**Background**

We make robot accessories and sell them through automation dealers to users of light arms and humanoid robots. These users want a dexterous robotic right hand of human size, to handle objects and tools made for people. We expect to sell 2,000 a year. Dealers fit and service the hands themselves. We have a machine shop and an assembly room. Suppliers nearby offer casting, forging, moulding, sheet-metal work, gear cutting, grinding, heat treatment, plating, printing and electronics.

**Goals**

- Eleven moving joints, six of them commanded independently: each finger's flexing, the thumb's bending and its swing across the palm.
- At least 65° of travel at each knuckle and 80° of thumb swing.
- Any commanded movement, end to end without load, in 1.2 s.
- Force at the tip: 4.4 N for a finger, 10 N for the thumb.
- An object stays gripped when the power is cut.
- Factory cost below €1,000.

**Constraints**

- Mass: 545 g, the arm's allowance.
- Length beyond the arm's face up to 225 mm; palm width, without the thumb, up to 95 mm.
- Static loads: 300 N shared by four hooked fingers, 100 N on one finger, 80 N on one fingertip, and 30 N sideways on a finger or the thumb.
- Arm interface: ISO 9409-1-31.5-4-M5, with a 40 mm h8 centring rim. The hand must fit in one orientation only, and come off without disturbing the arm's own screws.
- Supply: 24 V, at most 62.4 W, with RS485, through the arm's four-pole M8 plug.
- Duty: moving for a fifth of the time in short strokes; grips may last for hours.
- Indoor use. Fingertips touch lightly oiled parts. The opening round the moving thumb must not catch fingers or cables.

## Design

**1. What the loads ask of a finger**

The 80 N on a fingertip governs. The finger pieces put the tip 27 + 38 = 65 mm from the knuckle. The outer joint curls about one degree for each degree at the knuckle, so the tip load works on roughly 65 + 38 = 103 mm. On the open finger's drive lever of 5.2 mm that puts up to about 1,560 N on the push rod. A 100 N pull on the first piece, 16 mm from the knuckle, gives only some 320 N.

Pressing with 4.4 N needs 4.4 × 103 = 0.45 N m. Holding is thus many times harder than moving, and it must work without power. The holding load should therefore never reach a motor.

**2. Six drives, all inside the hand**

Tendons from a forearm would free the palm, but the arm belongs to the customer and ends at a flange. A motor for every joint fails on room: a 10 × 27 mm gearmotor would fill a 27 mm finger piece. So six drives sit in the palm and thumb, and links move the other five joints.

With the motor in line behind its screw, each finger drive would be 27 mm longer. Its tail would drop from 62.5 mm above the arm's face to about 35 mm, where the thumb's swing drive lies. I put the motor beside the screw and join them with two 28-tooth gears of module 0.3.

The case is 11.4 mm wide. At a finger pitch of 19 mm, the 11.6 mm windows leave 7.4 mm for the frame's lugs. The frame comes to 75 mm and the covered palm to 83 mm.

**3. A screw that holds the grip**

The motor turns a bronze nut, and the rod end itself is the M4 × 0.7 lead screw. Its lead angle of 3.6° is below the friction angle of 6.6°, so it locks.

- Thread core at 1,560 N: 1,560 / 7.75 mm² = 200 MPa, low for hardened 420 stainless.
- Thrust goes through a hardened pivot into a bronze cup in the case's tail: 1,560 / 6.0 mm² = 260 MPa, against about 350 for the bronze.
- 105 N of push takes 49 mN m, including thrust and gear friction. The motor gives 56 mN m at 0.72 A.
- 830 rpm × 0.7 mm = 9.7 mm/s without load.

Needed against available torque, at 105 N on the shortest lever:

- Knuckle: 0.45 N m against 0.51 (4.9 mm).
- Thumb bend: 10 N × 65 mm = 0.65 N m against 0.96 (9.1 mm).
- Thumb swing: 0.50 N m at the ends (4.75 mm). Pushing 10 N sideways with a straight thumb would ask 0.68.

All six drives share motor, nut, gears, cup and cover. That makes 12,000 sets a year, which serves the cost aim. The rod ends and the bore in the case's tail differ.

**4. A frame that carries the force**

The back shell could be the structure, but the drives would then lose their support whenever it is taken off for service. I use a milled 7075 frame, 3.5 mm thick and 8.5 mm at its ribs. Five lugs hold one hardened 4 mm shaft, on which the four finger drives rock.

Each knuckle bracket hooks a toe under the frame's top bar, which takes the rod's thrust. Two M2.5 screws and a dowel hold it there.

**5. Knuckles and curling fingers**

The knuckle sees up to 2,210 N.

- Two solid bronze bushes on a 4 mm pivot: 2,210 / (2 × 4 × 3.7) = 75 MPa.
- Pivot in the cast cheeks, on at least 2.1 mm each: 130 MPa, against about 160 for the alloy. This sets the cheek thickness.
- The drive pin is 2.5 mm. A hardened sleeve carries the rod's thrust out to the cheeks, so the pin works in shear.

A 26.65 mm link crosses the line between the two joints and curls the outer piece. It is 1.5 mm sheet with a 3 mm waist: 710 / 4.5 = 158 MPa. A torsion spring keeps the finger on one side of its play.

**6. A thumb that swings out of the palm**

One drive lies across the lower palm and turns a cradle by a 6.8 mm crank; 90° takes 9.6 mm of stroke. The other rocks inside the thumb's base and bends it through 35°. Two links curl the tip. Pins and shoulders stop both movements, and the motor counts are zeroed there.

A sliding plate would leave a changing gap round the thumb. A three-fold silicone bellows closes it over the whole swing. Its foot is bonded to the palm skin, and its cuff is stretched over a barb, so the thumb can be pulled out.

**7. Surfaces that grip**

The tip and grip pads are NBR, which withstands oil and can be glued. Studs of 1.2 mm cover the tip pads. Each tip pad hooks round a nylon core, is keyed by ribs and is bonded. The palm skin is silicone, moulded over a nylon carrier.

**8. Wrist, wires and board**

An adapter stays on the arm with four M5 screws. The hand slips over it, clocked by a key pin, and four radial M3 screws hold it. The adapter's flange is undercut outside the centring rim, and the hub's neck is cut back to two posts under the frame's feet; the undercut and the cut on the neck's palm side save 7 g.

A 52 × 45 mm board lies under the back shell. It chops each motor at 1 A: 6 × 9 V × 1 A = 54 W, or 62.4 W at the inlet with converter losses. Finger leads loop from the motors to the board. The thumb-bend lead passes near the swing axis, so it moves little, then through a slit grommet to a tie on the frame.

**Making the pieces**

- **Die-cast magnesium AZ91D, nickel-plated over copper:** back shell, finger shells and thumb shells. It yields at about the same stress as aluminium A380 and is a third lighter. At 8,000 first and 8,000 outer shells a year, tools cost less than milling curved forms. Most drafted walls lean by 1.5°; pivot holes are reamed afterwards. That bares the magnesium, which corrodes beside steel and bronze if damp gets in, so pivots are greased and pressed-in pieces set with retaining compound.
- **Milled 7075:** frame, drive cases, swing base, swing lug and cradle.
- **Turned 6061:** wrist adapter and hub.
- **Sintered stainless:** brackets and gear covers, shaped as flat levels pressed one way.
- **Cold-headed 420:** rod ends, with rolled threads, then hardened.
- **Laser-cut 304:** links, with reamed eyes.
- **Turned:** pins, mostly hardened and ground; bronze nuts, hobbed; cups, sleeves and knuckle bushes; pinions, broached and hobbed.
- **Moulded:** PA6-GF30 carrier and cores, silicone skin, plugs and bellows, NBR pads and grommet.
- **Wound:** five preload springs.
- **FR4:** main board, etched and populated by the electronics supplier.
- **Bought:** gearmotors, M8 socket, flanged bushes, dowels, clips, washers and screws.

**Putting it together**

1. Build each finger on its bracket: link, spring, shells and pivots.
2. Hook the brackets under the frame's bar, dowel and screw them. Lower in the drives, pin them to the fingers, and push the common shaft through.
3. Screw on the swing unit, then the palm carrier with its skin.
4. Build the thumb round its drive, slip on the bellows, screw the thumb to the cradle, and bond the bellows' foot.
5. Fit the board, leads, back shell and hub.
6. Bolt the adapter to the arm and fit the hand.

For service, hub, back shell and board come off first, the thumb's lead is untied and its grommet pulled out. Nine screws then release thumb, swing unit and palm cover together, at any angle of the swing.

**Check against the brief**

- Joints: met, eleven with six drives.
- Travel: met; 76° at the shortest knuckle, 90° of swing.
- Time without load: met by calculation; 0.85 s for a finger, 1.0 s for the swing. To be tested.
- Tip force: met by calculation for the thumb, with about 14 N before pin friction. A finger's 5 N leaves only 0.06 N m for pin friction and the preload spring; both have to be worked out, and the push raised if they take more. To be tested, as the motor's ratings still need a data sheet.
- Grip without power: met by calculation, at a thread friction of 0.1. The thread locks down to 0.055; vibration and hours of creep in the pads are to be tested.
- Freeing someone caught in the grip: missed. Letting go needs power, and the supply may be dead, so before it is sold the hand needs a hand release that opens it from outside. How this frees self-locking screws under load, and how it is kept from being worked by chance, has to be worked out; the model doesn't have it yet.
- Length and width: met; under 204 mm (132 + 27 + 45) and 83 mm.
- Mass: missed. Without the hand release and the adapter's 5 mm dowel I estimate 547 g, to be weighed; the metal drives and frame are the price of the holding loads. With A380 shells and without those two cuts at the wrist it would be about 600 g, 55 g too much. Magnesium saves 57 cm³ × 0.9 g/cm³ = 51 g, less about 5 g for the copper under its nickel (some 550 cm², 0.01 mm thick), and the wrist saves 7 g. The last 2 g, and all that the release and the dowel weigh, must be saved elsewhere, first by a 2 mm bore through the common shaft (1.8 g) and aluminium spacers under the board (1.6 g).
- Static loads: to be tested. At 80 N the finger link is near its estimated buckling load of 860 N, the bracket has little margin, and the frame needs the back shell screwed on, which stiffens it less in magnesium than it would in aluminium. Half-hard sheet would strengthen the link; bracket, frame and the 30 N sideways have to be worked out before release.
- Arm interface and removal: met but for a 5 mm dowel in the arm's face, which must clock the adapter; it isn't in the model yet and has to be added.
- Supply: the M8 socket brings in 24 V and RS485; the power limit isn't shown, as 62.4 W uses all of it at an assumed converter efficiency of 87%. The firmware must cap the motors' total current below 6 A, and the inlet be measured.
- Duty: to be tested. The firmware switches a motor off once it has gripped, as the screw holds the grip, and limits moving to a fifth of the time; continuous full load would overheat the board.
- Thumb opening: closed by the bellows; its folds must not nip a thin cable, which is to be tested.
- Oiled parts: the NBR pads withstand the oil; their grip is to be tested.
- Cost: not costed, so the €1,000 stays open until the suppliers have quoted. The shared drive, castings and sintered brackets serve it.

Other weak spots: the finger joints are unsealed, so even indoors they need a regreasing interval, still to be set. The swing has an estimated 2.4° of backlash, so the firmware approaches from one side. At the ends of its swing, a straight thumb cannot push sideways with 10 N at the rated force; it reaches 7 N. The buyer must be asked whether the 10 N covers this; if so, the drive must push with 143 N.

design.py (build123d, millimetres) builds the pieces and their assembly, and ends with product, the parts list, where each made piece names the folder of its shop programs. Its other words: bodies: what moves as one, the first standing still; joins: how the copies of a body hold; joints: a tree, each at 0 in the pose drawn; flexible: thin and springy; loops: pins that close a linkage; couples: gears, screws, belts and cables; springs: their two ends; order: each copy with the way it comes from, and how far; show: about six seconds of the product at work; stands: false if it is held, hung or bolted down; mounted: what a wall, door or bench holds; hosted: borne by the machine named in part_of; slings: cloth or cord fast to two bodies; part_of: the larger machine; carries: the load of its use; yearly: how many are made in a year; spec: the ratings, loads, sizes and flows of such a product; drives: what moves each axis; tools: tool points with their payload; harnesses: wires and cables with their ends, holds and runs, cut to length. Part 1 of 3:

FILE: design.py
"""Five-finger robotic right hand: six lead-screw drives, eleven joints."""

import cmath
import math
from collections import namedtuple
from functools import cache

from build123d import *


# A hole starts at a point and runs along a way. Kinds: drill, flat (counterbore), ream, tap, sink (countersink).
Bore = namedtuple("Bore", "kind d at way depth")
# The outer piece of a finger or of the thumb.
Tip = namedtuple("Tip", "rows full mid facet behind relief tongue slot slot_w pad socket core_from ribs core_seat lug screw studs")
Coil = namedtuple("Coil", "wire radius pitch free")
Pivot = namedtuple("Pivot", "d head thread screw_head")
PITCH = {1.2: 0.25, 1.6: 0.35, 2: 0.4, 2.5: 0.45, 3: 0.5, 4: 0.7, 5: 0.8, 8: 0.5}  # M8 is the fine thread of the socket
PX, NX, PY, NY, PZ, NZ = (1, 0, 0), (-1, 0, 0), (0, 1, 0), (0, -1, 0), (0, 0, 1), (0, 0, -1)
SIDES = (1, -1)
DRAFT, CAST_R, LEAD_IN = 1.5, 0.5, 0.3

# Wrist. The flange is bolted to an arm's ISO 9409-1-31.5-4-M5 face, and the hand goes on it with the four radial screws.
DISC_D, DISC_H, DISC_EDGE = 51, 5, 0.4
UNDERCUT_D, UNDERCUT_H = 44, 3  # outside the centring rim the disc is cut away from below, to save weight
COLLAR_R, COLLAR_BORE, SPIGOT_TOP = 24.5, 44, 14
RADIAL_Z, RADIAL_ANGLES = 10.3, (45, 135, 225, 315)
ISO_CIRCLE, ISO_HOLE, ISO_HEAD_ROOM, ISO_DOWEL = 31.5, 5.5, 9, 5
FLANGE_SCREW_L = 10
RAISED = Pos(0, 0, FLANGE_SCREW_L - DISC_H)  # heights are taken from the arm's face; the whole is raised by what the screws reach into the arm
ISO_RIM, RECESS_DEPTH = 40, 1.5  # an H7 recess centres on the arm's 40 h8 rim
BOSS_D, BOSS_BORE, BOSS_TOP, SPIGOT_PLAY = 37, 20, 13, 0.06
ROOF_D, ROOF_TOP, NECK_D, NECK_BORE, NECK_TOP, NECK_FLAT = 40, 16.5, 32, 20, 24.5, 5.2
DECK_Z, DECK_T, RELIEF_W, RELIEF_TOP = 13.2, 2, 9.4, 10.6  # the skirt is relieved for the heads of the flange screws
KEY_R, KEY_ANGLE, KEY_DEPTH = 13.5, 208, 3  # the pin that lets the hand go on one way only
# M8 socket to IEC 61076-2-104, in a boss on the little finger's side: x and z of its axis, y of its seat and of the boss's inner face.
SOCKET_AT, SOCKET_SEAT, SOCKET_INSIDE, SOCKET_D, SOCKET_L, SOCKET_BOSS_R = (8.5, 21.2), 24.3, 17.8, 8, 6, 6.2

# Palm: z, x of palm face, widest line, crease and back; half width at widest line and crease; fullness, facet, lean.
PALM_ROWS = [
    (DISC_H, -COLLAR_R, 0, 14.7, COLLAR_R, COLLAR_R, 19.6, 2, 0, 0),
    (9, -COLLAR_R, 0, 14.7, COLLAR_R, COLLAR_R, 19.6, 2, 0, 0),
    (13, -24.4, 0, 14.7, 24.2, COLLAR_R, 19.5, 2, 0, 0),
    (17, -24.1, 0, 14.5, 22.5, 24.9, 19.2, 2.05, 0, 0),
    (22, -23.3, 0, 14.1, 19.7, 26.3, 18.8, 2.2, 0, 0),
    (30, -22.2, 0, 14, 16.7, 30.6, 20.5, 2.6, 0.2, 0),
    (40, -21.8, 1.5, 14.7, 16.3, 36.2, 26.5, 3, 0.5, 0),
    (50, -22, 2.5, 15.6, 17.2, 39.8, 31, 3.3, 0.7, 0),
    (63, -22.2, 2.5, 16.6, 18.8, 41.3, 34, 3.5, 0.7, 0),
    (80, -18.8, 2.5, 16.1, 19.7, 41.5, 35.5, 3.9, 0.7, 0),
    (99, -14.2, 2.5, 15, 19.2, 40.8, 35.8, 4.6, 0.7, 0.5),
    (117, -10.9, 2.5, 12.9, 16.4, 39.6, 35.8, 5.5, 0.7, 1),
]
RIM_BAND, RIM_INSET, RIM_SLOPE = 3, 1.2, (0.15, -0.055)
SEAM_X, SEAM_Z = 2.5, 22.7
SEAM = [(SEAM_X, 140), (SEAM_X, 38, 40), (-2.4, SEAM_Z, 10), (-60, SEAM_Z - 1.2), (-60, 140)]
SHELL_WALL, SKIN_WALL, CARRIER_WALL, CARRIER_X = 1.5, 1.2, 1.4, SEAM_X - 0.5
LIP_SPAN, LIP_L, LIP_PLAY, LIP_T = (71, 99), 2, 0.3, 1.3  # the carrier's lips lap inside the back shell
GROOVE_CENTRE, GROOVE_RADII, GROOVE_W, GROOVE_DEPTH, GROOVE_SPAN = (25, 135), range(58, 78, 3), 0.8, 0.35, 66

# Fingers. Their pieces have x along the finger, y along the pins and z toward the back.
FINGER_PITCH, KNUCKLE_X, OPEN_ANGLE = 19, 2, 103
Finger = namedtuple("Finger", "y z bent travel")
FINGERS = {
    "index": Finger(-1.5 * FINGER_PITCH, 131.2, 53, 78),
    "middle": Finger(-0.5 * FINGER_PITCH, 132, 42, 78),
    "ring": Finger(0.5 * FINGER_PITCH, 130.2, 31, 76),
    "little": Finger(1.5 * FINGER_PITCH, 125, 24, 76),
}
FIRST_L = 27
DRIVE_PIN = (-5.4, 3.6)  # on the first shell
FIXED_PIN = (-4.8, -4.6)  # on the knuckle bracket
EAR_PIN = (-5.2, 3.4)  # on the outer shell
# Rows of a digit: x, half width, lowest z, highest z.
FIRST_ROWS = [(-9, 8.3, -9.5, 10.8), (1, 8.3, -8.9, 10.7), (11, 8.2, -7.4, 10.55), (21, 8.1, -6, 10.4), (31, 8, -5, 10.3)]
FIRST_SIDE = [(30.3, 1.6, 3.2), (17.5, 12.2), (-5.9, 12.2), (-8.9, -1.4, 8), (-3.6, -7, 6.5), (4.4, -6.9, 12),
              (9.5, -5.7), (21, -4.5, 3), (23.5, -3.3, 3), (30.3, -3.3, 3.2)]
FIRST_INSIDE, KNUCKLE_INSIDE, FIRST_ROOF = 6.1, 5.1, 9.1
FINGERTIP = (38, 0, -3.3)  # 80 N here put up to 1560 N on the rod, 2210 N on the knuckle, 790 N on the middle joint and 710 N on the link
GRIP_L, GRIP_W, GRIP_T = 9.4, 13.6, 1.1
WEB_L, WEB_T, PIP_D, PIP_Y = 9.6, 1.7, 2, 3.5  # the web behind the grip pad, and the pips that locate the pad on it
FINGER_TIP = Tip(
    rows=[(-9, 7.3, -3.6, 9.6), (-4, 7.5, -3.5, 8.8), (3, 7.6, -3.3, 7.9), (10, 7.2, -3, 7.5), (16, 7, -3, 7.7),
          (19.5, 7, -3, 8.05), (21.5, 7, -3, 8.1), (23.5, 6.95, -3.05, 7.7),
          (28, 6.8, -3.2, 6.6), (34, 6.4, -3.3, 5.1), (39.5, 5.7, -3.3, 3.8), (42.4, 4.7, -3, 3), (44.1, 3, -2.2, 2.1), (44.8, 1, -0.9, 0.7)],
    full=(2.8, 2.7), mid=0, facet=0.65,
    behind=[(-4.3, 12), (-4.7, 7.2, 1.5), (-8.1, 4.9, 2.8), (-8.1, 1.7, 2.8), (-1.2, -3.7, 3.3), (4, -4.5), (4, -8), (-14, -8), (-14, 12)],
    relief=[(4.9, -6), (4.7, 2.3, 4.6), (-8.2, 12)], tongue=5.35,
    slot=[(-12, 7.9), (3, 6.3), (17.3, 6.3, 1), (17.7, -8), (-12, -8)], slot_w=4.6,
    pad=[(10.2, -8), (11.2, -2.2), (18.3, 1, 11), (28.4, 1, 7), (35.4, 6.4), (36, 14), (50, 14), (50, -8)],
    socket=[(6, 4.7, -1.95, 3.2), (20, 4.55, -1.85, 3.1), (31, 4.3, -1.75, 2.9), (38, 3.7, -1.6, 2.1), (41.5, 2.3, -1.1, 1.1)],
    core_from=15.5, ribs=(18, 27.5, 33, 37.3), core_seat=1, lug=(25, 29.4, 2.6, 4.2), screw=(21.8, -1.75), studs=(19, 11, 30))
STUD_D, STUD_PITCH = 1.2, 2.3
PAD_STRETCH, RIB_W, RIB_H = 0.2, 2, 0.8  # a pad is stretched over its core by so much, and square ribs key it from heel to nose

# Pins, bushes and links
PIVOT_D, HEAD_H, RUN_PLAY, PRESS, SEAT_PRESS, CHEEK_LEAD_IN = 3, 0.7, 0.03, 0.025, 0.015, 0.15  # the lighter press is for a ground spigot in a thin wall
GRIPS = {"knuckle": 15, "finger": 14.8, "thumb": 16.6, "link": 10.4, "crank": 6.4, "tail": 24}
SMALL_D, LINK_PIN_D, LINK_HEAD_D, LINK_PIN_L, DRIVE_D = 2, 2.5, 4, 8.8, 2.5
# Heads with two flats, which their seats keep from turning: diameter, and width across the flats.
PIVOT, KNUCKLE, DRIVE_HEAD = Pivot(PIVOT_D, (4.8, 4), 1.6, 4.4), Pivot(4, (5, 4.3), 2, 5), (3.2, 2.7)
CLIP_GROOVE, CLIP_D, CLIP_T, CLIP_COLLAR = 1.5, 4, 0.4, 0.8  # the drive pin's groove and clip to DIN 6799
DRIVE_SLEEVE_D, DRIVE_SLEEVE_L = 3.5, 10.1  # it takes the rod's thrust to the cheeks, so that the drive pin is in shear
KNUCKLE_BUSH_D, KNUCKLE_BUSH_L, KNUCKLE_FLANGE = 5, 3.3, (6.6, 0.4)  # of solid bronze
BUSH_D, BUSH_L, FLANGE_D, FLANGE_T = 4.5, 3, 6.2, 0.5
SLEEVE_D, SLEEVE_L, SLEEVE_PRESS, SLEEVE_EDGE = 4.2, 13.7, 0.03, 0.2
LINK_T, FINGER_LINK_L = 1.5, 26.65
# Springs: wire, radius and pitch of the coil, and the degrees that it is wound when free. The first leg is cranked round the ear pin.
COILS = {"finger": Coil(0.5, 2.4, 0.53, 2425), "thumb": Coil(0.5, 2.5, 0.55, 1715)}
LEG_L, LEG_ANGLE, LEG_R = 5.5, 25, 1

# Knuckle bracket, about the knuckle axis
BRACKET_HALF, BRACKET_BOSS_HALF, BRACKET_SHOULDER, BRACKET_FOOT = 3.9, 4.6, -13, -30.2
TOE_Z, TOE_H = -27.8, 1.5  # the toe hooks under the frame's top bar and takes the rod's thrust
BRACKET_BACK, BRACKET_SCREWS, BRACKET_SLOT, BRACKET_SLOT_Z = (0.7, -0.8), (-18.2, -24.4), 2.5, -7.6  # the foot's back tapers from the one x to the other
WING_X, WING_Y, WING_TOP = (1.8, 4.2), -7.8, -8.4
CHANNEL = (0.8, -2.8, -2.9)  # corner of the way for the push rod
DOWEL_AT, DOWEL_PRESS = (-5.95, -10.7), 0.02

# Drives. A gearmotor turns a long bronze nut through a pair of spur gears, and the rod end is the lead screw.
# Its thrust goes through the nut's pivot and a bronze cup into the tail of the case. x runs along the screw from the pin that the case rocks on.
MOTOR_D, MOTOR_L, MOTOR_FACE, GEARBOX_L, ENCODER_L = 10, 27, 24.3, 10, 2
MOTOR_PILOT, MOTOR_SHAFT, SHAFT_FLAT, MOTOR_SCREW_CIRCLE, OUTLET_R = (4, 1.2), (2, 3.6), 0.8, 6.8, 3.6
MOTOR_SCREW, MOTOR_SCREW_HEAD = (1.2, 2.5), (1.8, 0.5)
MODULE, TEETH, BACKLASH, GEAR_W, PINION_W = 0.3, 28, 0.03, 2, 2.2
CASE_W, CASE_WAIST, CASE_H, CASE_TAIL, CASE_HUB, CASE_FLOOR, CASE_WALL = 11.4, 9.2, 6.4, 3.3, 6.2, 1.4, 0.8
LID_T, LID_SPIGOT, LID_SCREW_Y = 1.6, 0.4, 4.2
NUT_D, NUT_BORE, NUT_SEAT, NUT_THREAD_L, NUT_NOSE = 6, 4.1, 4.3, 8, 0.7
THRUST_D, THRUST_COLLAR, THRUST_SPIGOT, CUP_D, CUP_L, CUP_FLOOR = 3, 0.6, 2, 4.5, 3.1, 0.9
WASHER_D, WASHER_T, END_PLAY = 7.6, 0.25, 0.05  # the washer takes the pull; it is picked from steps of 0.05 to leave the nut this play
# Rod ends: from the eye to the tip, to the thread and to the end of the blade; diameters of head and eye; thickness of the blade.
ROD_THREAD, SHANK_D = 4, 3.55
ROD_ENDS = {"finger": (48.5, 26.5, 10.8, 5.5, DRIVE_SLEEVE_D, 3), "thumb": (24, 5.5, 5.8, 5, PIVOT_D, 1.8)}
# At a friction of 0.1 the thread (3.6 degrees of lead against 6.6) locks itself, and 105 N take 49 mNm to push and 56 to pull.
PUSH, STALL = 105, 150  # newtons, running and at the drivers' current limit
TRUNNION_X, TRUNNION_Z, TRUNNION_D, TRUNNION_L, SHAFT_PLAY = -0.4, 62.5, 4, 75, 0.04  # the four finger drives rock on one shaft

# Palm frame
FRAME_X, FRAME_T, FRAME_RIB_X, FOOT_Z, FOOT_SCREW_Y = -5.5, 3.5, 3, 23, 13.2
FRAME_BACK = FRAME_X + FRAME_T
SEAT_X = FRAME_BACK - 1
# Its edges from the foot up, on the little finger's side and on the thumb's: distance from the middle, and z.
FRAME_HALF, WINDOW_HALF, WINDOW_Z = 37.6, CASE_W / 2 + 0.1, 55.4
FRAME_SIDE = [(18, FOOT_Z), (30.5, 37, 3), (35.8, 48.5, 10), (FRAME_HALF, 55.8, 3), (FRAME_HALF, 90, 10)]
FRAME_EDGES = {1: [*FRAME_SIDE, (35.2, 112, 10)], -1: [*FRAME_SIDE, (35.3, 114, 10), (35.3, 118.4, 1.6), (36.5, 120, 0.5)]}
RIB_HALF, SHAFT_LUG_L, EDGE_RIB_TOP, SET_SCREW = 2.8, 9, 80, (2, 3)
POST_Z, POST_L, SHELL_SCREW_Z = (75, 102), 7, 110
PLUG_XS, PLUG_LEAN, PLUG_RING = (-11.1, -11.5), 12, (2.7, 2.9)
CARRIER_SCREWS = [(0, 106), (0, 80), (4, 28)]
LEAD_HOLE, LEAD_WINDOW, LEAD_Z, TIE_AT = (-24.2, 40.2), (6.2, 11.6), 35.9, (-25.6, 48.8)
BOARD_W, BOARD_H, BOARD_T, BOARD_Z = 52, 45, 0.8, 84
SUPPLY_VOLTS, SUPPLY_AMPS, DRIVE_VOLTS, DRIVE_AMPS, LIMIT_AMPS, ENCODER_AMPS = 24, 2.6, 9, 0.72, 1, 0.01
DRIVE_SOCKETS = {"thumb bend": "J2", "index": "J3", "middle": "J4", "ring": "J5", "little": "J6", "thumb swing": "J7"}  # from the thumb's side on
SUPPLY_PINS = ("+24V_IN", "GND", "RS485_A", "RS485_B")

# Thumb. Its base has x along the seam and z toward the back, about the bend axis.
SWING_AT, SWUNG, SWING_RANGE = (-17.3, -21.6), 22, (-20, 70)
THUMB_OFFSET = 6  # the thumb's plane passes the swing axis by so much, which carries it round the palm's corner
BEND_AT, BASE_ANGLE, MIDDLE_ANGLE, TIP_ANGLE, BEND_RANGE = (-43.2, 77.8), 144, 122.6, 110, (-8, 27)
MIDDLE_L = 20
THUMB_DRIVE_PIN, THUMB_STOP_PIN, THUMB_FIXED_PIN = (0.6, 10.1), (0.6, 5.9), (-4.9, -4.2)
THUMB_TAIL_PIN, THUMB_EAR_PIN = (-41.1, 12.5), (-4.2, 2.9)
BEND_HEAD_D, BEND_PIN_SEAT = 3.7, 7.3  # its head passes that of the stop pin
BEND_PIN_L, BEND_PIN_TIP = 15.5, (1.5, 2.5)  # the drive pin ends in a thin tip, so thick and long, flush with the near wall
STOP_AT = (-1.95, 6.1)  # corner of the shoulder that the stop pin meets 2 degrees past open
HORN_AT, HORN_LEAN, HORN_H, HORN_END = (3.95, 3.1), 35, 1.8, 7  # foot, lean, height and end of the horn that it meets 2 degrees past closed
BASE_SEAM, BASE_WALL, BASE_FULL, NOSE_HALF = 6.7, 1.25, 2.7, 3.5
BASE_ROWS = [(-56, 7.3, -2.4, 16.4), (-46, 8.5, -3.9, 17.6), (-38, 9.6, -5.1, 18.9), (-31, 10.3, -6.3, 20), (-24, 10.5, -7, 20.4),
             (-16, 10.4, -6.4, 19.1), (-9, 10, -6.6, 18.1), (-3, 9.5, -7.2, 17.1), (5, 9, -7.2, 16)]
COVER_END, COVER_SCREW, COVER_SEAT, COVER_PEG = -37.6, (-17.9, 8.6), 10.1, (-30, 7.9)
CUFF_RIB = (-27.8, 1.8, 0.9)  # x, reach toward the root and height of the barb that the cuff is stretched over; its steep side looks toward the tip
COVER_JOINT = BASE_SEAM + 0.05
MIDDLE_ROWS = [(-8, 8.6, -5.6, 14.4), (-4, 8.9, -5.6, 16.2), (0.5, 9.1, -5.5, 16.9), (8, 9.1, -5.2, 15.3), (15, 9, -4.9, 13.9), (24, 8.9, -4.7, 12.4)]
MIDDLE_PARTING = ((-8, 4.8), (24, -0.2))
MIDDLE_SIDE = [(23.4, 2.2, 3.2), (13.3, 6.5, 3), (12.5, 19), (-4.8, 19), (-7.6, 4, 14), (-4.4, -3, 6), (5, -5.6), (6, -7), (18.2, -7), (18.9, -3.3), (23.4, -3.3, 3.2)]
THUMB_TIP = Tip(
    rows=[(-10, 7.4, -4, 13.9), (-5, 8.1, -4, 13.3), (2, 8.6, -4, 12.2), (11, 8.3, -3.7, 10.2), (20, 7.5, -3.1, 8.3),
          (25.5, 6.6, -2.5, 7.1), (28.8, 5, -1.5, 6), (30.6, 3, 0.3, 4.8), (31.3, 1, 2, 3.6)],
    full=(2.3, 2.6), mid=2.8, facet=0,
    behind=[(-8.4, 16), (-7.1, 8.6, 20), (-6.8, 1.8, 2.6), (-1.6, -3.3, 3.3), (3, -3.3), (4.4, -8), (-14, -8), (-14, 16)],
    relief=[(4.1, -6), (3.9, 3, 3.9), (-5.6, 6.4, 3), (-9, 12)], tongue=NOSE_HALF,
    slot=[(-12, 12.6), (0, 10.8), (9.3, 8.9, 1), (9.8, -8), (-12, -8)], slot_w=3.6,
    pad=[(4.8, -8), (5, 0), (11, 0.2, 10), (17.2, 1.2, 8), (23.4, 8.4), (24, 16), (40, 16), (40, -8)],
    socket=[(0, 5.9, -2.7, 6.2), (12, 5.6, -2.35, 6), (20, 5, -1.7, 5.7), (25, 4.2, -0.9, 5.2), (28.4, 2.5, 0.8, 4.2)],
    core_from=6.5, ribs=(9, 16.5, 20.2, 24.2), core_seat=0.5, lug=(16, 19.4, 2.6, 5.6), screw=(12.8, -2.05), studs=(8, 9, 0))

# Thumb swing
SWING_BASE_Z, SWING_LUG_Z, LUG_R, TAIL_BOSS_R = (31, 35.2), (51, 55), 4, 2.7
CRANK_R, CRANK_ANGLE, SWING_TAIL = 6.8, -30, (-9.3, 19.9)
# The swing's stop pin stands in the swing base; the crank meets it just past open, and the cradle's flange just past closed
SWING_STOP_D, SWING_STOP_L, SWING_STOP_R, SWING_STOP_ANGLE = 2.5, 10, 6.5, 77
BARREL_R, CRANK_SLOT = 2.5, (2, 37, 2.35)  # width, lean and distance of the floor
SWING_Z = SWING_BASE_Z[1] + CASE_W / 2 + 0.1
SHIM_D, SHIM_T, SET_SCREW_Z = 6, 0.35, 46.5  # the gap is gauged on the hand's own frame, and the shim picked from 0.1 to 0.6 to leave the end play
FLANGE_X, CRADLE_FLANGE_T, FLANGE_ENDS, FLANGE_STEP = -4.5, 2.4, (7, 12.7), 45.6  # above the step the flange reaches over the swing drive
ROOT_BEVEL = 43.2  # below this the thumb's root is bevelled, to clear the swing drive
THUMB_SCREWS, THUMB_SCREW_Z, THUMB_DOWEL = (4.6, 10.6), 48.7, (4.6, 44.6)
SWING_BASE_SCREWS, SWING_BASE_DOWEL, SWING_LUG_SCREWS, SWING_LUG_DOWEL = (-18.5, -5, 14), 4, (-21.5, -9.5, 9.5), -16.5

# Bellows, of 20 Shore A, from the cuff to the palm: centre, half height, half width, tilt and turn of each crest and valley, and its share of the throat's form.
# The folds are deepest toward the middle of the palm, so that the wall is still slack there with the thumb swung right out.
CUFF_X, CUFF_WALL, CUFF_STRETCH, FOLD_WALL, FOLD_TIP, FOLD_FULL = -23.8, 0.9, 0.4, 0.8, 0.7, 2.15
FOLDS = [
    ((-33.5, -21.8, 48), 18.4, 16.1, 12.5, 8, 0),
    ((-31, -22.5, 47.9), 14.2, 12.5, 11.5, 8, 0),
    ((-29, -19.8, 45.4), 19.5, 17.6, 9.5, 8, 0.3),
    ((-26.1, -18.9, 43.6), 14.6, 13.9, 4.5, 8, 0.8),
    ((-22.9, -17.3, 42.8), 20.9, 20.2, -0.5, 8, 0.9),
    ((-20.5, -17.5, 45.7), 17.8, 17, -0.5, 8.5, 1),
    ((-17.7, -18, 46.2), 21.2, 20.7, -3, 9.5, 1),
    ((-13.5, -17, 45.5), 18, 15.5, -2, 13, 1),
]
# The way into the palm lets the thumb's base pass with 1.5 mm to spare over the whole swing.
THROAT, THROAT_FULL, THROAT_FLARE = (-17.5, 45.6, 16, 16.9), 2.7, 0.18  # y, z, half width and half height; it widens upward


# ---------------------------------------------------------------- sketches and bodies that several pieces share

def turn(degrees):
    return cmath.rect(1, math.radians(degrees))


def angle(way):
    return math.degrees(cmath.phase(way))


def unit(way):
    return way / abs(way)


def xy(point):
    return point.real, point.imag


def slope(degrees):
    return math.tan(math.radians(degrees))


def outline(points):
    """A face through corners (x, y) or (x, y, radius)."""
    corners = []
    for before, here, after in zip([points[-1], *points[:-1]], points, [*points[1:], points[0]]):
        p, r = complex(*here[:2]), here[2] if len(here) > 2 else 0
        u, v = unit(complex(*before[:2]) - p), unit(complex(*after[:2]) - p)
        half = abs(cmath.phase(v / u)) / 2
        corners.append([p + u * r / math.tan(half), p + unit(u + v) * r * (1 / math.sin(half) - 1), p + v * r / math.tan(half)] if r else [p])
    edges = []
    for here, after in zip(corners, [*corners[1:], corners[0]]):
        if len(here) == 3:
            edges.append(Edge.make_three_point_arc(*map(xy, here)))
        edges.append(Edge.make_line(xy(here[-1]), xy(after[0])))
    face = Face(Wire(edges))
    return face if face.normal_at().Z > 0 else -face


def oblong(x0, x1, y0, y1, r=0):
    return [(x0, y0, r), (x1, y0, r), (x1, y1, r), (x0, y1, r)]


def mirrored(half):
    """The corners of a symmetric outline, from those of its right half."""
    return [*half, *[(-p[0], *p[1:]) for p in reversed(half)]]


def across(points, y0=-15, y1=15):
    """An outline in x and z, extruded along y."""
    return Solid.extrude(Plane.XZ.offset(-y0) * outline(points), (0, y1 - y0, 0))


def lengthwise(points, x0, x1):
    """An outline in y and z, extruded along x."""
    return Solid.extrude(Plane.YZ.offset(x0) * outline(points), (x1 - x0, 0, 0))


def wedge(half, z0, z1):
    """A slab along x that is 2 x half wide at z = 0 and narrows by the draft from z0 to z1."""
    lean = math.copysign(slope(DRAFT), z1 - z0)
    return lengthwise(mirrored([(half - z0 * lean, z0), (half - z1 * lean, z1)]), -70, 70)


def pocket(x0, x1, half, z0, z1, r=1, floor_r=0):
    """A drafted block with round corners. The sizes hold at its narrow end, z1."""
    more = abs(z1 - z0) * slope(DRAFT)
    solid = Solid.make_loft([Pos(0, 0, z) * outline(oblong(x0 - k, x1 + k, -half - k, half + k, r + k)).outer_wire() for z, k in ((z0, more), (z1, 0))], True)
    return solid.fillet(floor_r, solid.edges().filter_by_position(Axis.Z, z1 - 0.01, z1 + 0.01)) if floor_r else solid


def peg(d, at, way, length):
    """A drafted boss whose free end, d across, lies at the point."""
    return Solid.make_cone(d / 2, d / 2 + length * slope(DRAFT), length, Plane(at, z_dir=way))


def drilled(bores):
    """What the holes take away. A tap has two pitches of core hole under it."""
    solids = []
    for kind, d, at, way, depth in bores:
        mouth = Plane(at, z_dir=way)
        solids.append(Solid.make_cone(d / 2, d / 2 - depth, depth, mouth) if kind == "sink" else Solid.make_cylinder(d / 2, depth, mouth))
        if kind == "tap":
            solids.append(Solid.make_cylinder((d - PITCH[d]) / 2, depth + 2 * PITCH[d], mouth))
    return solids


def led_in(bore, both_ends=False, lead_in=LEAD_IN):
    """A hole with a lead-in chamfer at its mouth."""
    far = (tuple(Vector(bore.at) + Vector(bore.way) * bore.depth), tuple(-v for v in bore.way))
    return [bore, *[Bore("sink", bore.d + 2 * lead_in, at, way, lead_in + 0.1) for at, way in [(bore.at, bore.way), far][:1 + both_ends] if lead_in]]


def pivot_bores(at, grip, reach=11, pivot=PIVOT, lead_in=LEAD_IN):
    """A reamed hole along y for a pivot pin, with the seat for its screw."""
    x, z = at
    return [Bore("flat", pivot.screw_head + 0.2, (x, -reach, z), PY, reach - grip / 2), *led_in(Bore("ream", pivot.d, (x, grip / 2, z), NY, grip), lead_in=lead_in)]


def head_seat(at, grip, head=PIVOT.head):
    """The floor of the milled seat for a head with flats."""
    (x, z), half_l, half_w = at, head[0] / 2 + 0.1, head[1] / 2 + 0.05
    return Plane.XZ.offset(-grip / 2) * outline(oblong(x - half_l, x + half_l, z - half_w, z + half_w, 1.15))


def seated(seats):
    return [Solid.extrude(seat, (0, 4, 0)) for seat in seats]


def oval(t, full):
    """A point on a superellipse of unit size."""
    c, s = math.cos(t), math.sin(t)
    k = (abs(c) ** full + abs(s) ** full) ** (-1 / full)
    return c * k, s * k


def digit_point(row, mid, full, t):
    """The point of a row at the angle t from +y; both halves lean in from the widest line by the draft."""
    x, half, low, high = row
    upper = math.sin(t) > 0
    c, s = oval(t, full[0] if upper else full[1])
    rise = s * (high - mid if upper else mid - low)
    return Vector(x, c * (half - abs(rise) * slope(DRAFT)), mid + rise)


def facet_arc(a, b, c, facet):
    """The arc through three points, flattened toward its chord."""
    return Edge.make_spline([a, b + ((a + c) / 2 - b) * facet, c], parameters=[0, 1, 2])


def digit_section(row, mid, full, facet):
    def points(*degrees):
        return [digit_point(row, mid, full, math.radians(t)) for t in degrees]

    def curve(first, last, steps):
        return Edge.make_spline(points(*[first + (last - first) * k / steps for k in range(steps + 1)]), parameters=list(range(steps + 1)))

    if not facet:
        return Wire([curve(0, 180, 14), curve(180, 360, 14)])
    crown = [facet_arc(*points(*three), facet) for three in ((45, 55, 65), (65, 90, 115), (115, 125, 135))]
    return Wire([curve(0, 45, 4), *crown, curve(135, 180, 4), curve(180, 360, 14)])


def row_at(rows, x):
    """The row at x, on curves that pass through the given rows and never overshoot them."""
    rates = [[(q - p) / (b[0] - a[0]) for p, q in zip(a, b)] for a, b in zip(rows, rows[1:])]
    slopes = [rates[0], *([2 * p * q / (p + q) if p * q > 0 else 0 for p, q in zip(a, b)] for a, b in zip(rates, rates[1:])), rates[-1]]
    k = next(k for k in range(len(rates)) if x <= rows[k + 1][0])
    h = rows[k + 1][0] - rows[k][0]
    t = (x - rows[k][0]) / h
    return tuple((1 - t) ** 2 * ((1 + 2 * t) * a + t * h * p) + t * t * ((3 - 2 * t) * b + (t - 1) * h * q) for a,
                 b, p, q in zip(rows[k], rows[k + 1], slopes[k], slopes[k + 1]))


def closer(rows, step):
    """The rows with more between them, as a loft through far rows bulges."""
    gaps = [(a[0], b[0] - a[0], math.ceil(max(abs(q - p) for p, q in zip(a, b)) / step)) for a, b in zip(rows, rows[1:])]
    return [*(row_at(rows, x + gap * k / count) for x, gap, count in gaps for k in range(count)), rows[-1]]


def digit(rows, mid, full, facet=0):
    """A smooth body along x. mid is the height of its widest line, or gives it for each x."""
    return Solid.make_loft([digit_section(row, mid(row[0]) if callable(mid) else mid, full, facet) for row in closer(rows, 2)])


# ---------------------------------------------------------------- palm covers

def rim_rise(x, y):
    """The rim rises toward the back and falls toward the little finger."""
    return RIM_SLOPE[0] * (x - SEAM_X) + RIM_SLOPE[1] * (y + 2 * FINGER_PITCH)


def palm_section(row, wall, open_front):
    z, front, widest, crease, back, half, crease_half, full, facet, lean = row
    side_wall = wall * (1 + max(0, 55 - z) / 38 if open_front else 1)  # thicker where the shell flares
    front, crease, back, half, crease_half = front + wall, crease - 0.9 * wall, back - wall, half - side_wall, crease_half - 0.6 * side_wall

    def point(x, y):
        return Vector(x, y, z + lean * rim_rise(x, y))

    sweep = math.acos(crease_half / half)
    flank = [(widest + (crease - widest) * math.sin(sweep * k) / math.sin(sweep), half * math.cos(sweep * k)) for k in (1, 0.75, 0.5, 0.25, 0)]
    if open_front:
        sides = [Edge.make_spline([point(x, side * y) for x, y in flank], parameters=list(range(5))) for side in SIDES]
        mouth = [point(widest, half), point(-40, half + 1), point(-40, -half - 1), point(widest, -half)]
        edges = [sides[0], *[Edge.make_line(a, b) for a, b in zip(mouth, mouth[1:])], sides[1]]
    else:
        quarter = flank + [(widest + (front - widest) * s, half * c) for c, s in (oval(math.radians(t), full) for t in (14, 27, 37, 45, 53, 63, 76))]
        way = [*quarter, (front, 0), *[(x, -y) for x, y in reversed(quarter)]]
        edges = [Edge.make_spline([point(*p) for p in way], parameters=list(range(len(way))))]
    span = 2 * math.atan2(back - crease, crease_half)
    radius = crease_half / math.sin(span)
    for three in ((-1, -0.7, -0.4), (-0.4, 0, 0.4), (0.4, 0.7, 1)):
        edges.append(facet_arc(*[point(back - radius * (1 - math.cos(span * k)), radius * math.sin(span * k)) for k in three], facet))
    return Wire(edges)


@cache
def palm_body(wall=0, open_front=False):
    """The palm's outer form, or what lies a wall inside it. Its bevelled top band runs past the rim."""
    rows = [row for row in closer(PALM_ROWS, 4) if row[0] > SPIGOT_TOP or not wall]
    sections = [palm_section(row, wall, open_front) for row in rows]
    top = palm_section((rows[-1][0] + 1.5 * RIM_BAND, *rows[-1][1:]), wall + 1.5 * RIM_INSET, open_front)
    return Solid.make_loft(sections).fuse(Solid.make_loft([sections[-1], top], True))


def above_rim(drop=0):
    rim = Plane((0, 0, PALM_ROWS[-1][0] + RIM_BAND - drop + rim_rise(0, 0)), z_dir=(-RIM_SLOPE[0], -RIM_SLOPE[1], 1))
    return Solid.make_cylinder(70, 20, rim)


def palm_side():
    return across(SEAM, -60, 60)


def socket_boss(x0, x1, y0, y1, r):
    """It runs from x0 to a round end at x1, so that it draws"""
    z, more = SOCKET_AT[1], abs(x1 - x0) * slope(DRAFT)
    side_view = [(x0, z - r - more), (x1, z - r, r - 0.1), (x1, z + r, r - 0.1), (x0, z + r + more)]
    return across(side_view, 0, 40) & Solid.extrude(outline([(x0, y0 - more), (x1, y0), (x1, y1), (x0, y1 + more)]), (0, 0, 40))


def shell_outside():
    return palm_body().fuse(socket_boss(0, SOCKET_AT[0] + SOCKET_BOSS_R, 10, SOCKET_SEAT + 0.1, SOCKET_BOSS_R))


def shell_room():
    """The back shell's inside above the collar, round the bosses for its two screws and the socket."""
    floor = across([(-60, SEAM_Z - 1.5), (40, SEAM_Z + 0.55), (40, 0), (-60, 0)], -60, 60)
    pegs = [peg(5, (FRAME_RIB_X, side * FINGER_PITCH, SHELL_SCREW_Z), PX, 18) for side in SIDES]
    return palm_body(SHELL_WALL, True).cut(floor, *pegs).cut(socket_boss(20, 1, SOCKET_INSIDE, 30, SOCKET_BOSS_R + SHELL_WALL))


def collar_room():
    """The collar's inside as cast."""
    rings = [(DISC_H - 20, 0, 22.1), (SPIGOT_TOP + 1.5, 0, 21.3), (SEAM_Z + 1, -2, 19)]
    return Solid.make_loft([Wire.make_circle(r, Plane((x, 0, z))) for z, x, r in rings], True)


def radial(kind, d, radius, depth):
    return [Bore(kind, d, (*xy(radius * turn(a)), RADIAL_Z), (*xy(-turn(a)), 0), depth) for a in RADIAL_ANGLES]


SHELL_BORES = [*radial("drill", 3.2, COLLAR_R + 0.05, 3),
               *[Bore("tap", 2, (FRAME_RIB_X, side * FINGER_PITCH, SHELL_SCREW_Z), PX, 5) for side in SIDES]]
SOCKET_BORES = [Bore("flat", 13, (SOCKET_AT[0], SOCKET_SEAT + 5, SOCKET_AT[1]), NY, 5),
                Bore("tap", SOCKET_D, (SOCKET_AT[0], SOCKET_SEAT, SOCKET_AT[1]), NY, SOCKET_L + 2.5)]


def make_back_shell():
    with BuildPart() as part:
        add(shell_outside())
        for room in (above_rim(), palm_side(), shell_room(), collar_room()):
            add(room, mode=Mode.SUBTRACT)
        with BuildSketch():
            Circle(COLLAR_BORE / 2)
        extrude(amount=SPIGOT_TOP + 0.5, mode=Mode.SUBTRACT)
        add(drilled([Bore("sink", COLLAR_BORE + 0.6, (0, 0, DISC_H), PZ, 0.5), *SHELL_BORES, *SOCKET_BORES]), mode=Mode.SUBTRACT)
    return part.part


def ring_points(place, half_h, half_w, full, flare=0):
    return [(place * Pos(0, half_w * c * (1 + flare * s), half_h * s)).position for c, s in (oval(math.radians(t + 10), full) for t in range(0, 360, 10))]


def closed(ring):
    return Wire([Edge.make_spline(ring, periodic=True, parameters=list(range(len(ring) + 1)))])


def throat_ring(x, more=0, turned=0):
    y, z, half_w, half_h = THROAT
    return ring_points(Pos(x, y, z) * Rot(0, 0, turned), half_h + more, half_w + more, THROAT_FULL, THROAT_FLARE)


def throat():
    return Solid.make_loft([closed(throat_ring(x, more)[::2]) for x, more in ((-26, -0.2), (-5, 0.4))], True)


def palm_grooves():
    with BuildPart() as part:
        with BuildSketch(Plane.YZ.offset(-30)):
            with Locations(GROOVE_CENTRE):
                for radius in reversed(GROOVE_RADII):
                    Circle(radius + GROOVE_W / 2)
                    Circle(radius - GROOVE_W / 2, mode=Mode.SUBTRACT)
            with Locations((0, 78)):
                Rectangle(GROOVE_SPAN, 54, mode=Mode.INTERSECT)
        extrude(amount=22)
        add(palm_body(GROOVE_DEPTH), mode=Mode.SUBTRACT)
    return part.part


def driver_holes():
    """The way to the two screws of the back shell"""
    return [Pos(-16, side * FINGER_PITCH, SHELL_SCREW_Z) * Rot(40, 0, 0) * peg(4.2, (0, 0, 0), PX, 10) for side in SIDES]


def make_skin_plug():
    """It shuts a driver hole flush with the skin: 0.4 tight, with a ring that swells out behind the carrier"""
    ring_r, ring_z = PLUG_RING
    with BuildPart() as part:
        with BuildSketch(Plane.XZ):
            add(outline([(0, -1), (2.4, -1), (2.48, ring_z - 0.4), (ring_r, ring_z - 0.15), (ring_r, ring_z + 0.1), (2, ring_z + 0.5), (0, ring_z + 0.5)]))
        revolve(axis=Axis.Z)
        split(bisect_by=Plane.XY.rotated((0, PLUG_LEAN, 0)))
    return part.part


def make_palm_skin():
    with BuildPart() as part:
        add(palm_body())
        add(palm_side(), mode=Mode.INTERSECT)
        for room in (above_rim(), palm_body(SKIN_WALL), throat(), palm_grooves(), driver_holes()):
            add(room, mode=Mode.SUBTRACT)
    return part.part


def carrier_outline():
    """The carrier seen from the palm. It backs the skin from the throat out to the seam"""
    rim = PALM_ROWS[-1][0] + RIM_BAND - 0.8
    edge = [(-50, SEAM_Z + 1), (50, SEAM_Z + 1), *[(y, rim - drop + rim_rise(-10, y)) for y, drop in mirrored([(50, 3), (34, 3), (29, 0)])]]
    return Solid.extrude_taper(-(Plane.YZ.offset(SEAM_X) * outline(edge)), (-28, 0, 0), DRAFT)


def behind_carrier():
    return [across(oblong(-30, 10, 10, 130), -55, 55).cut(Pos(CARRIER_X - SEAM_X, 0) * palm_side())]


def carrier_lips():
    """One along each side seam"""
    rows = [row_at(PALM_ROWS, z) for z in range(LIP_SPAN[0], LIP_SPAN[1] + 1, 7)]

    def strip(x, outer, inner, side):
        ways = [[(side * (row[5] - SHELL_WALL - depth), row[0]) for row in rows] for depth in (outer, inner)]
        return Wire.make_polygon([(x, *point) for point in (*ways[0], *reversed(ways[1]))])

    return [Solid.make_loft([strip(-8, LIP_PLAY - 0.1, LIP_T + 0.15, side), strip(SEAM_X + LIP_L, LIP_PLAY, LIP_T, side)], True) & palm_body(SKIN_WALL + 0.2) for side in SIDES]


def carrier_room():
    bosses = [peg(4.6, (FRAME_X, y, z), NX, 20) for y, z in CARRIER_SCREWS]
    pilots = [Solid.make_cone(0.88, 0.8, min(7, FRAME_X - row_at(PALM_ROWS, z)[1] - SKIN_WALL - 1), Plane((FRAME_X, y, z), z_dir=NX)) for y, z in CARRIER_SCREWS]
    return palm_body(SKIN_WALL + CARRIER_WALL).cut(*[boss.cut(pilot) for boss, pilot in zip(bosses, pilots)])


def make_palm_carrier():
    with BuildPart() as part:
        add(palm_body(SKIN_WALL))
        add(carrier_outline(), mode=Mode.INTERSECT)
        for room in (*behind_carrier(), carrier_room(), throat(), driver_holes()):
            add(room, mode=Mode.SUBTRACT)
        add(carrier_lips())
    return part.part


# ---------------------------------------------------------------- finger shells and pads

GRIP_FROM, GRIP_TO = (complex(*corner[:2]) for corner in FIRST_SIDE[6:8])
GRIP_AT = GRIP_FROM + 0.53 * (GRIP_TO - GRIP_FROM)
GRIP = Pos(GRIP_AT.real, 0, GRIP_AT.imag) * Rot(0, -angle(GRIP_TO - GRIP_FROM), 0)
FIRST_BORES = [*pivot_bores((0, 0), GRIPS["knuckle"], 9, KNUCKLE, 0), *pivot_bores((FIRST_L, 0), GRIPS["finger"], 9, PIVOT, CHEEK_LEAD_IN),
               Bore("ream", DRIVE_D, (DRIVE_PIN[0], GRIPS["knuckle"] / 2, DRIVE_PIN[1]), NY, GRIPS["knuckle"])]
FIRST_SEATS = [head_seat((0, 0), GRIPS["knuckle"], KNUCKLE.head), head_seat(DRIVE_PIN, GRIPS["knuckle"], DRIVE_HEAD), head_seat((FIRST_L, 0), GRIPS["finger"])]
# The seat of the drive pin's clip is open to the rear
CLIP_SEAT = Plane.XZ.offset(GRIPS["knuckle"] / 2) * Pos(DRIVE_PIN) * outline(oblong(-6, CLIP_D / 2 + 0.3, -CLIP_D / 2 - 0.3, CLIP_D / 2 + 0.3, 2))
PIP_BORES = [Bore("drill", PIP_D, tuple((GRIP * Pos(0, side * PIP_Y)).position), tuple(GRIP.z_axis.direction), WEB_T) for side in SIDES]


def first_body():
    return digit(FIRST_ROWS, 0, (4.6, 4), 0.65) & across(FIRST_SIDE)


def link_way():
    """A ramp in the web's edge, so that the shell can be tipped up on the link while that is pinned"""
    x, z = GRIP_AT.real - WEB_L / 2, GRIP_AT.imag
    ramp = across([(x - 1, z - 3), (x + 2.2, z - 3), (x + 2.2, z + 0.4), (x + 6.4, z + 2.6), (x - 1, z + 2.6)])
    return ramp & Solid.extrude(outline([(along, y) for y, along in mirrored([(LINK_T, x - 2), (LINK_T / 2 + 0.2, x + 7)])]), (0, 0, -12))


def first_room(way):
    """Half of the inside, from the middle of the web toward the tip (1) or the knuckle (-1), where the cheeks are thicker; it widens that way."""
    inside, corner = (FIRST_INSIDE, 2.9) if way > 0 else (KNUCKLE_INSIDE, 2.2)

    def ring(x):
        more = abs(x - GRIP_AT.real) * slope(0.6)
        half = inside - 0.15 + more
        return Plane.YZ.offset(x) * outline(mirrored([(half, -12), (half, FIRST_ROOF - 0.1 + more, corner)])).outer_wire()

    end, top = GRIP_AT.real + way * WEB_L / 2, GRIP_AT.imag + WEB_T
    web = [(GRIP_AT.real - way, -13), (end, -13), (end, top - (0.1 if way > 0 else 0.5), CAST_R), (GRIP_AT.real, top), (GRIP_AT.real - way, top)]
    return Solid.make_loft([ring(GRIP_AT.real), ring(GRIP_AT.real + 45 * way)], True).cut(across(web).cut(link_way()))


def make_first_shell():
    with BuildPart() as part:
        add(first_body())
        for room in (first_room(1), first_room(-1), seated(FIRST_SEATS), drilled([*FIRST_BORES, *PIP_BORES])):
            add(room, mode=Mode.SUBTRACT)
        extrude(CLIP_SEAT, 2, NY, mode=Mode.SUBTRACT)
    return part.part


def make_grip_pad():
    with BuildPart() as part:
        with BuildSketch():
            RectangleRounded(GRIP_L, GRIP_W, 1.5)
        extrude(amount=-GRIP_T)
        fillet(part.edges().group_by(Axis.Z)[0], 0.8)
        with BuildSketch():  # the pips
            with Locations(*[(0, side * PIP_Y) for side in SIDES]):
                Circle(PIP_D / 2)
        extrude(amount=WEB_T - 0.2)
    return part.part


def tip_body(tip):
    return digit(tip.rows, tip.mid, tip.full, tip.facet)


def tip_relief(tip, tongue):
    """The room on both sides of the tongue for the cheeks of the piece before."""
    return across([*tip.relief, (-15, tip.relief[-1][1]), (-15, tip.relief[0][1])]).cut(tongue)


def tip_rooms(tip):
    x0, x1, half, top = tip.lug
    slot = across(tip.slot) & wedge(tip.slot_w / 2 + 0.1, -9, 14)
    return [across(tip.pad), slot.fillet(CAST_R, slot.edges().filter_by(Axis.Y, reverse=True)), pocket(x0, x1, half, 0, top, floor_r=CAST_R)]


def tip_screw(tip):
    return Bore("tap", 2, (tip.screw[0], 0, tip.core_seat - 0.3), PZ, 4.6)


BUSH_BORE = led_in(Bore("ream", BUSH_D, (0, FINGER_TIP.tongue, 0), NY, 2 * FINGER_TIP.tongue), both_ends=True)
SLEEVE_BORE = led_in(Bore("ream", SLEEVE_D, (0, NOSE_HALF + 0.1, 0), NY, 2 * NOSE_HALF + 0.4))
OUTER_BORES = [*BUSH_BORE,
               Bore("flat", LINK_HEAD_D + 0.2, (EAR_PIN[0], FINGER_TIP.tongue, EAR_PIN[1]), NY, HEAD_H),
               Bore("ream", LINK_PIN_D, (EAR_PIN[0], FINGER_TIP.tongue, EAR_PIN[1]), NY, 2 * FINGER_TIP.tongue), tip_screw(FINGER_TIP)]
THUMB_TIP_BORES = [*SLEEVE_BORE, Bore("ream", PIVOT_D, (THUMB_EAR_PIN[0], 4, THUMB_EAR_PIN[1]), NY, 8), tip_screw(THUMB_TIP)]

def tip_shell(tip, tongue, bores):
    with BuildPart() as part:
        add(tip_body(tip))
        for room in (across(tip.behind), tip_relief(tip, tongue), *tip_rooms(tip), drilled(bores)):
            add(room, mode=Mode.SUBTRACT)
    return part.part


def make_outer_shell():
    return tip_shell(FINGER_TIP, across(oblong(-20, 20, -20, 20), -FINGER_TIP.tongue, FINGER_TIP.tongue), OUTER_BORES)


def make_thumb_tip_shell():
    return tip_shell(THUMB_TIP, wedge(THUMB_TIP.tongue, 16, -9), THUMB_TIP_BORES)


def tip_socket(tip, less=0):
    """The room for the core in a pad, whose solid heel hooks behind it."""
    def body(inside):
        return digit([(x, half - inside, low + inside, high - inside) for x, half, low, high in tip.socket], tip.mid, (3, 3))

    def groove(x):
        return across([(x + along, tip.mid + up) for along, up in mirrored([(RIB_W / 2 + abs(up) * slope(DRAFT), up) for up in (-7, 0, 7)])])

    heel = across([(tip.core_from + less + 0.3, -6), (tip.core_from + less - 0.4, 8), (-5, 8), (-5, -6)]) & across(tip.pad)
    return body(less).cut(*[groove(x).cut(body(RIB_H)) for x in tip.ribs]).cut(heel)


def tip_core(tip):
    """The hard core of a pad, with the lug that locates it in the shell"""
    x0, x1, half, top = tip.lug
    x, z = tip.screw
    with BuildPart() as part:
        add(tip_socket(tip))
        add(across(tip.pad), mode=Mode.INTERSECT)
        add(pocket(x0 + 0.1, x1 - 0.1, half - 0.1, 0, top - 1.4, 0.9))
        add(drilled([Bore("flat", 4.6, (x, 0, z), NZ, 2), Bore("sink", 4.5, (x, 0, z), PZ, 1.15), Bore("drill", 2.2, (x, 0, z), PZ, 5)]), mode=Mode.SUBTRACT)
    return part.part


def make_finger_core():
    return tip_core(FINGER_TIP)


def thumb_core_room():
    """It cores the nose out to an even wall."""
    return pocket(20.6, 25.4, 1.8, 8, 1.2)


def make_thumb_core():
    with BuildPart() as part:
        add(tip_core(THUMB_TIP))
        add(thumb_core_room(), mode=Mode.SUBTRACT)
    return part.part


def stud_places(tip, sunk):
    """Staggered rows round the gripping side, and so many degrees past the widest line."""
    first, count, past = tip.studs
    for k in range(count):
        row = row_at(tip.rows, first + k * STUD_PITCH)
        way = Edge.make_spline([digit_point(row, tip.mid, tip.full, math.radians(t)) for t in range(180 - past, 361 + past, 10)])
        for step in range(-5, 6):
            share = 0.5 + (step + k % 2 / 2) * STUD_PITCH / way.length
            if abs(share - 0.5) < 0.5 - 0.7 * STUD_D / way.length:
                at, inward = way.position_at(share), Vector(PX).cross(way.tangent_at(share))
                if outline(tip.pad).is_inside((at.X, at.Z + 0.7 * STUD_D, 0)):
                    yield Plane(at + inward * sunk, PX, inward)


def pad_body(tip, sunk):
    with BuildPart() as part:
        add(tip_body(tip))
        add(across(tip.pad), mode=Mode.INTERSECT)
        with Locations(*stud_places(tip, sunk)):
            Sphere(STUD_D / 2)
    return part.part


def tip_pad(tip, sunk):
    with BuildPart() as part:
        add(pad_body(tip, sunk))
        add(tip_socket(tip, PAD_STRETCH), mode=Mode.SUBTRACT)
    return part.part


FINGER_STUDS_SUNK, THUMB_STUDS_SUNK = 0.18, 0.35


def make_finger_pad():
    return tip_pad(FINGER_TIP, FINGER_STUDS_SUNK)


def make_thumb_pad():
    return tip_pad(THUMB_TIP, THUMB_STUDS_SUNK)


# ---------------------------------------------------------------- thumb shells and bellows

def thumb_plane(origin, degrees):
    """Where a piece of the thumb lies: x along it, z toward its back."""
    along, back = turn(degrees), turn(degrees + 90)
    return SWING * Plane((origin.real, THUMB_OFFSET, origin.imag), (along.real, 0, along.imag), (back.real, 0, back.imag)).location


def on_base(radial_x, z):
    """A point of the thumb's upright plane, in the base's x and z."""
    return xy((complex(radial_x, z) - complex(*BEND_AT)) / turn(BASE_ANGLE))


SWING = Pos(*SWING_AT) * Rot(0, 0, SWUNG)
BASE = thumb_plane(complex(*BEND_AT), BASE_ANGLE)
ROOT_AT, ROOT_DOWEL, ROOT_WAY = on_base(FLANGE_X, THUMB_SCREW_Z), on_base(FLANGE_X, THUMB_DOWEL[1]), xy(-1 / turn(BASE_ANGLE))
BASE_BORES = [*SLEEVE_BORE, Bore("ream", PIVOT_D, (THUMB_FIXED_PIN[0], 4, THUMB_FIXED_PIN[1]), NY, 8),
              *pivot_bores(THUMB_TAIL_PIN, GRIPS["finger"]),
              *[Bore("tap", 1.6, (COVER_SCREW[0], side * COVER_SCREW[1], COVER_JOINT), NZ, 3.2) for side in SIDES],
              *[Bore("flat", 2.3, (COVER_PEG[0], side * COVER_PEG[1], COVER_JOINT), NZ, 2) for side in SIDES],
              *[Bore("tap", 2, (ROOT_AT[0], y - THUMB_OFFSET, ROOT_AT[1]), (ROOT_WAY[0], 0, ROOT_WAY[1]), 5.7) for y in THUMB_SCREWS],
              Bore("ream", SMALL_D, (ROOT_DOWEL[0], THUMB_DOWEL[0] - THUMB_OFFSET, ROOT_DOWEL[1]), (ROOT_WAY[0], 0, ROOT_WAY[1]), 4.5)]
BASE_SEATS = [head_seat(THUMB_TAIL_PIN, GRIPS["finger"])]
COVER_BORES = [Bore("drill", 1.8, (COVER_SCREW[0], side * COVER_SCREW[1], COVER_SEAT), NZ, COVER_SEAT - BASE_SEAM) for side in SIDES]
MIDDLE_DRIVE_PIN, MIDDLE_STOP_PIN = (xy(complex(*at) * turn(BASE_ANGLE - MIDDLE_ANGLE)) for at in (THUMB_DRIVE_PIN, THUMB_STOP_PIN))
MIDDLE_PINS = ((0, 0), MIDDLE_STOP_PIN, (MIDDLE_L, 0))
MIDDLE_BORES = [*[bore for at in MIDDLE_PINS for bore in pivot_bores(at, GRIPS["thumb"], 10)],
                *[Bore(kind, d, (MIDDLE_DRIVE_PIN[0], y, MIDDLE_DRIVE_PIN[1]), inward, depth) for kind, d, y, inward, depth in (
                    ("flat", BEND_HEAD_D + 0.2, 10, NY, 10 - BEND_PIN_SEAT), ("ream", PIVOT_D, BEND_PIN_SEAT, NY, 3), ("drill", BEND_PIN_TIP[0], -8.8, PY, 3.8))]]
MIDDLE_SEATS = [head_seat(at, GRIPS["thumb"]) for at in MIDDLE_PINS]


@cache
def base_body(wall=0):
    return digit([(x, half - wall, low + wall, high - wall) for x, half, low, high in BASE_ROWS], BASE_SEAM, (BASE_FULL, BASE_FULL))


@cache
def ribbed_base():
    """With the rib under the cuff"""
    x, reach, height = CUFF_RIB
    rows = [(row_at(BASE_ROWS, x + along * reach), more) for along, more in ((-1, -0.3), (-0.1, height), (0.4, height), (0.5, -0.3))]
    rings = [digit_section((at, half + more, low - more, high + more), BASE_SEAM, (BASE_FULL, BASE_FULL), 0) for (at, half, low, high), more in rows]
    return base_body().fuse(Solid.make_loft(rings, True))


def base_outside():
    """The gripping half of the thumb's base, with the nose that carries the bend axis."""
    root = [on_base(FLANGE_X - 20 * slope(30), ROOT_BEVEL - 20), on_base(FLANGE_X, ROOT_BEVEL), on_base(FLANGE_X, 70), (-70, -20), (-70, 30)]
    nose = [(HORN_END + 0.5, 22), (HORN_END, 2.3, 2), (-3.4, -7.9, 2.8), (-8, -9), (-8, -12), (9, -12), (9, 22)]
    cheeks = [(-5.6, 22), (-6.2, 0.5), (-8.5, -1.3, 2.5), (-8.8, -12), (9, -12), (9, 22)]
    horn = across(oblong(0, HORN_END + 1, -2, BASE_SEAM + 1), -NOSE_HALF - 1, NOSE_HALF + 1)
    return ribbed_base().fuse(horn).cut(across(root), across(nose)).cut(across(cheeks).cut(wedge(NOSE_HALF, 23, -13)))


def drive_bed():
    """The round-bottomed bed of the bend drive"""
    tail, half = THUMB_TAIL_PIN[0], CASE_W / 2 + 0.1
    ends = [(tail + MOTOR_END - 1.4, -2, -1), (tail + LID_FRONT + 0.3, -4.6, 1)]
    return Solid.make_loft([Plane((x, 0, 0), PY, (1, 0, -way * slope(1))) * outline(mirrored([(half, floor, 5), (half + 0.35, 20)])).outer_wire() for x, floor, way in ends], True)


def base_rooms():
    (tail_x, tail_z), (stop_x, stop_z), (horn_x, floor) = THUMB_TAIL_PIN, STOP_AT, HORN_AT
    ears = [(tail_x - 3.6, COVER_JOINT - 0.6), (tail_x - 3, tail_z + 3.1, 2.5), (COVER_END - 0.5, tail_z + 3.1, 1), (COVER_END - 0.2, COVER_JOINT)]
    horn = [(horn_x, floor, CAST_R), (horn_x + HORN_H * slope(HORN_LEAN), floor + HORN_H, CAST_R), (HORN_END - 0.4, floor + HORN_H, 1.2), (HORN_END + 0.5, 2.5), (9, 2.5)]
    nose = [(-11.9, COVER_JOINT), (-11.4, stop_z), (stop_x, stop_z), (stop_x + 0.1, floor, CAST_R), *horn]
    cheeks = across([(-7.5, 8), (-7.1, 3, 8), (-6, 0.7), (-4, 0.7), (-4, 8)]).cut(wedge(NOSE_HALF, 23, -13))
    bosses = [peg(4.6, (COVER_SCREW[0], side * COVER_SCREW[1], BASE_SEAM + 1), NZ, 16) for side in SIDES]
    hollow = (base_body(BASE_WALL) & pocket(-27, -12, 12, BASE_SEAM + 0.5, -3.5)).cut(*bosses)
    screw_heads = pocket(tail_x + LID_FRONT - 1.5, tail_x + LID_FRONT + 2, CASE_W / 2 + 0.5, 8, 3.9, CAST_R)
    return [across([(-60, COVER_JOINT - 0.6), *ears, *nose, (9, 25), (-60, 25)]), cheeks, hollow, drive_bed(), screw_heads]


def make_thumb_base():
    with BuildPart() as part:
        add(base_outside())
        for room in (*base_rooms(), seated(BASE_SEATS), drilled(BASE_BORES)):
            add(room, mode=Mode.SUBTRACT)
    return part.part


def cover_outside():
    side_view = [(COVER_END, COVER_JOINT), (0, COVER_JOINT), (-0.5, 23), (COVER_END + 0.5, 23)]
    x, y = COVER_SCREW
    recesses = [Pos(0, side * (y + 1.4)) * pocket(x - 1.6, x + 1.6, 3, 23, COVER_SEAT, 0.8) for side in SIDES]
    pegs = [peg(1.95, (COVER_PEG[0], side * COVER_PEG[1], BASE_SEAM - 1.5), PZ, 2) for side in SIDES]
    return (ribbed_base() & across(side_view)).cut(*recesses).fuse(*pegs)


def cover_rooms():
    bosses = [Pos(0, side * 10.1) * pocket(x - half, x + half, 3.95, 23, 3) for side in SIDES for x, half in ((COVER_SCREW[0], 2.7), (COVER_PEG[0], 1.6))]
    return [base_body(BASE_WALL).cut(*bosses), across([(-7.9, BASE_SEAM - 2), (-6.3, 11, 9), (-2.6, 15.5), (-2.3, 23), (2, 23), (2, BASE_SEAM - 2)])]


def make_thumb_cover():
    with BuildPart() as part:
        add(cover_outside())
        for room in (*cover_rooms(), drilled(COVER_BORES)):
            add(room, mode=Mode.SUBTRACT)
    return part.part


def middle_outside():
    link_window = pocket(-12, 7.2, 6.1, -9, -2.2)
    return (digit(MIDDLE_ROWS, lambda x: row_at(MIDDLE_PARTING, x)[1], (2.5, 4.5)) & across(MIDDLE_SIDE)).cut(link_window)


def middle_room():
    return digit([(-30, 7.55, -4.8, 15.7), (45, 6.75, -3.1, 10.5)], 1, (2.9, 6))


def make_thumb_middle_shell():
    with BuildPart() as part:
        add(middle_outside())
        add(middle_room(), mode=Mode.SUBTRACT)
        add([*seated(MIDDLE_SEATS), *drilled(MIDDLE_BORES)], mode=Mode.SUBTRACT)
    return part.part
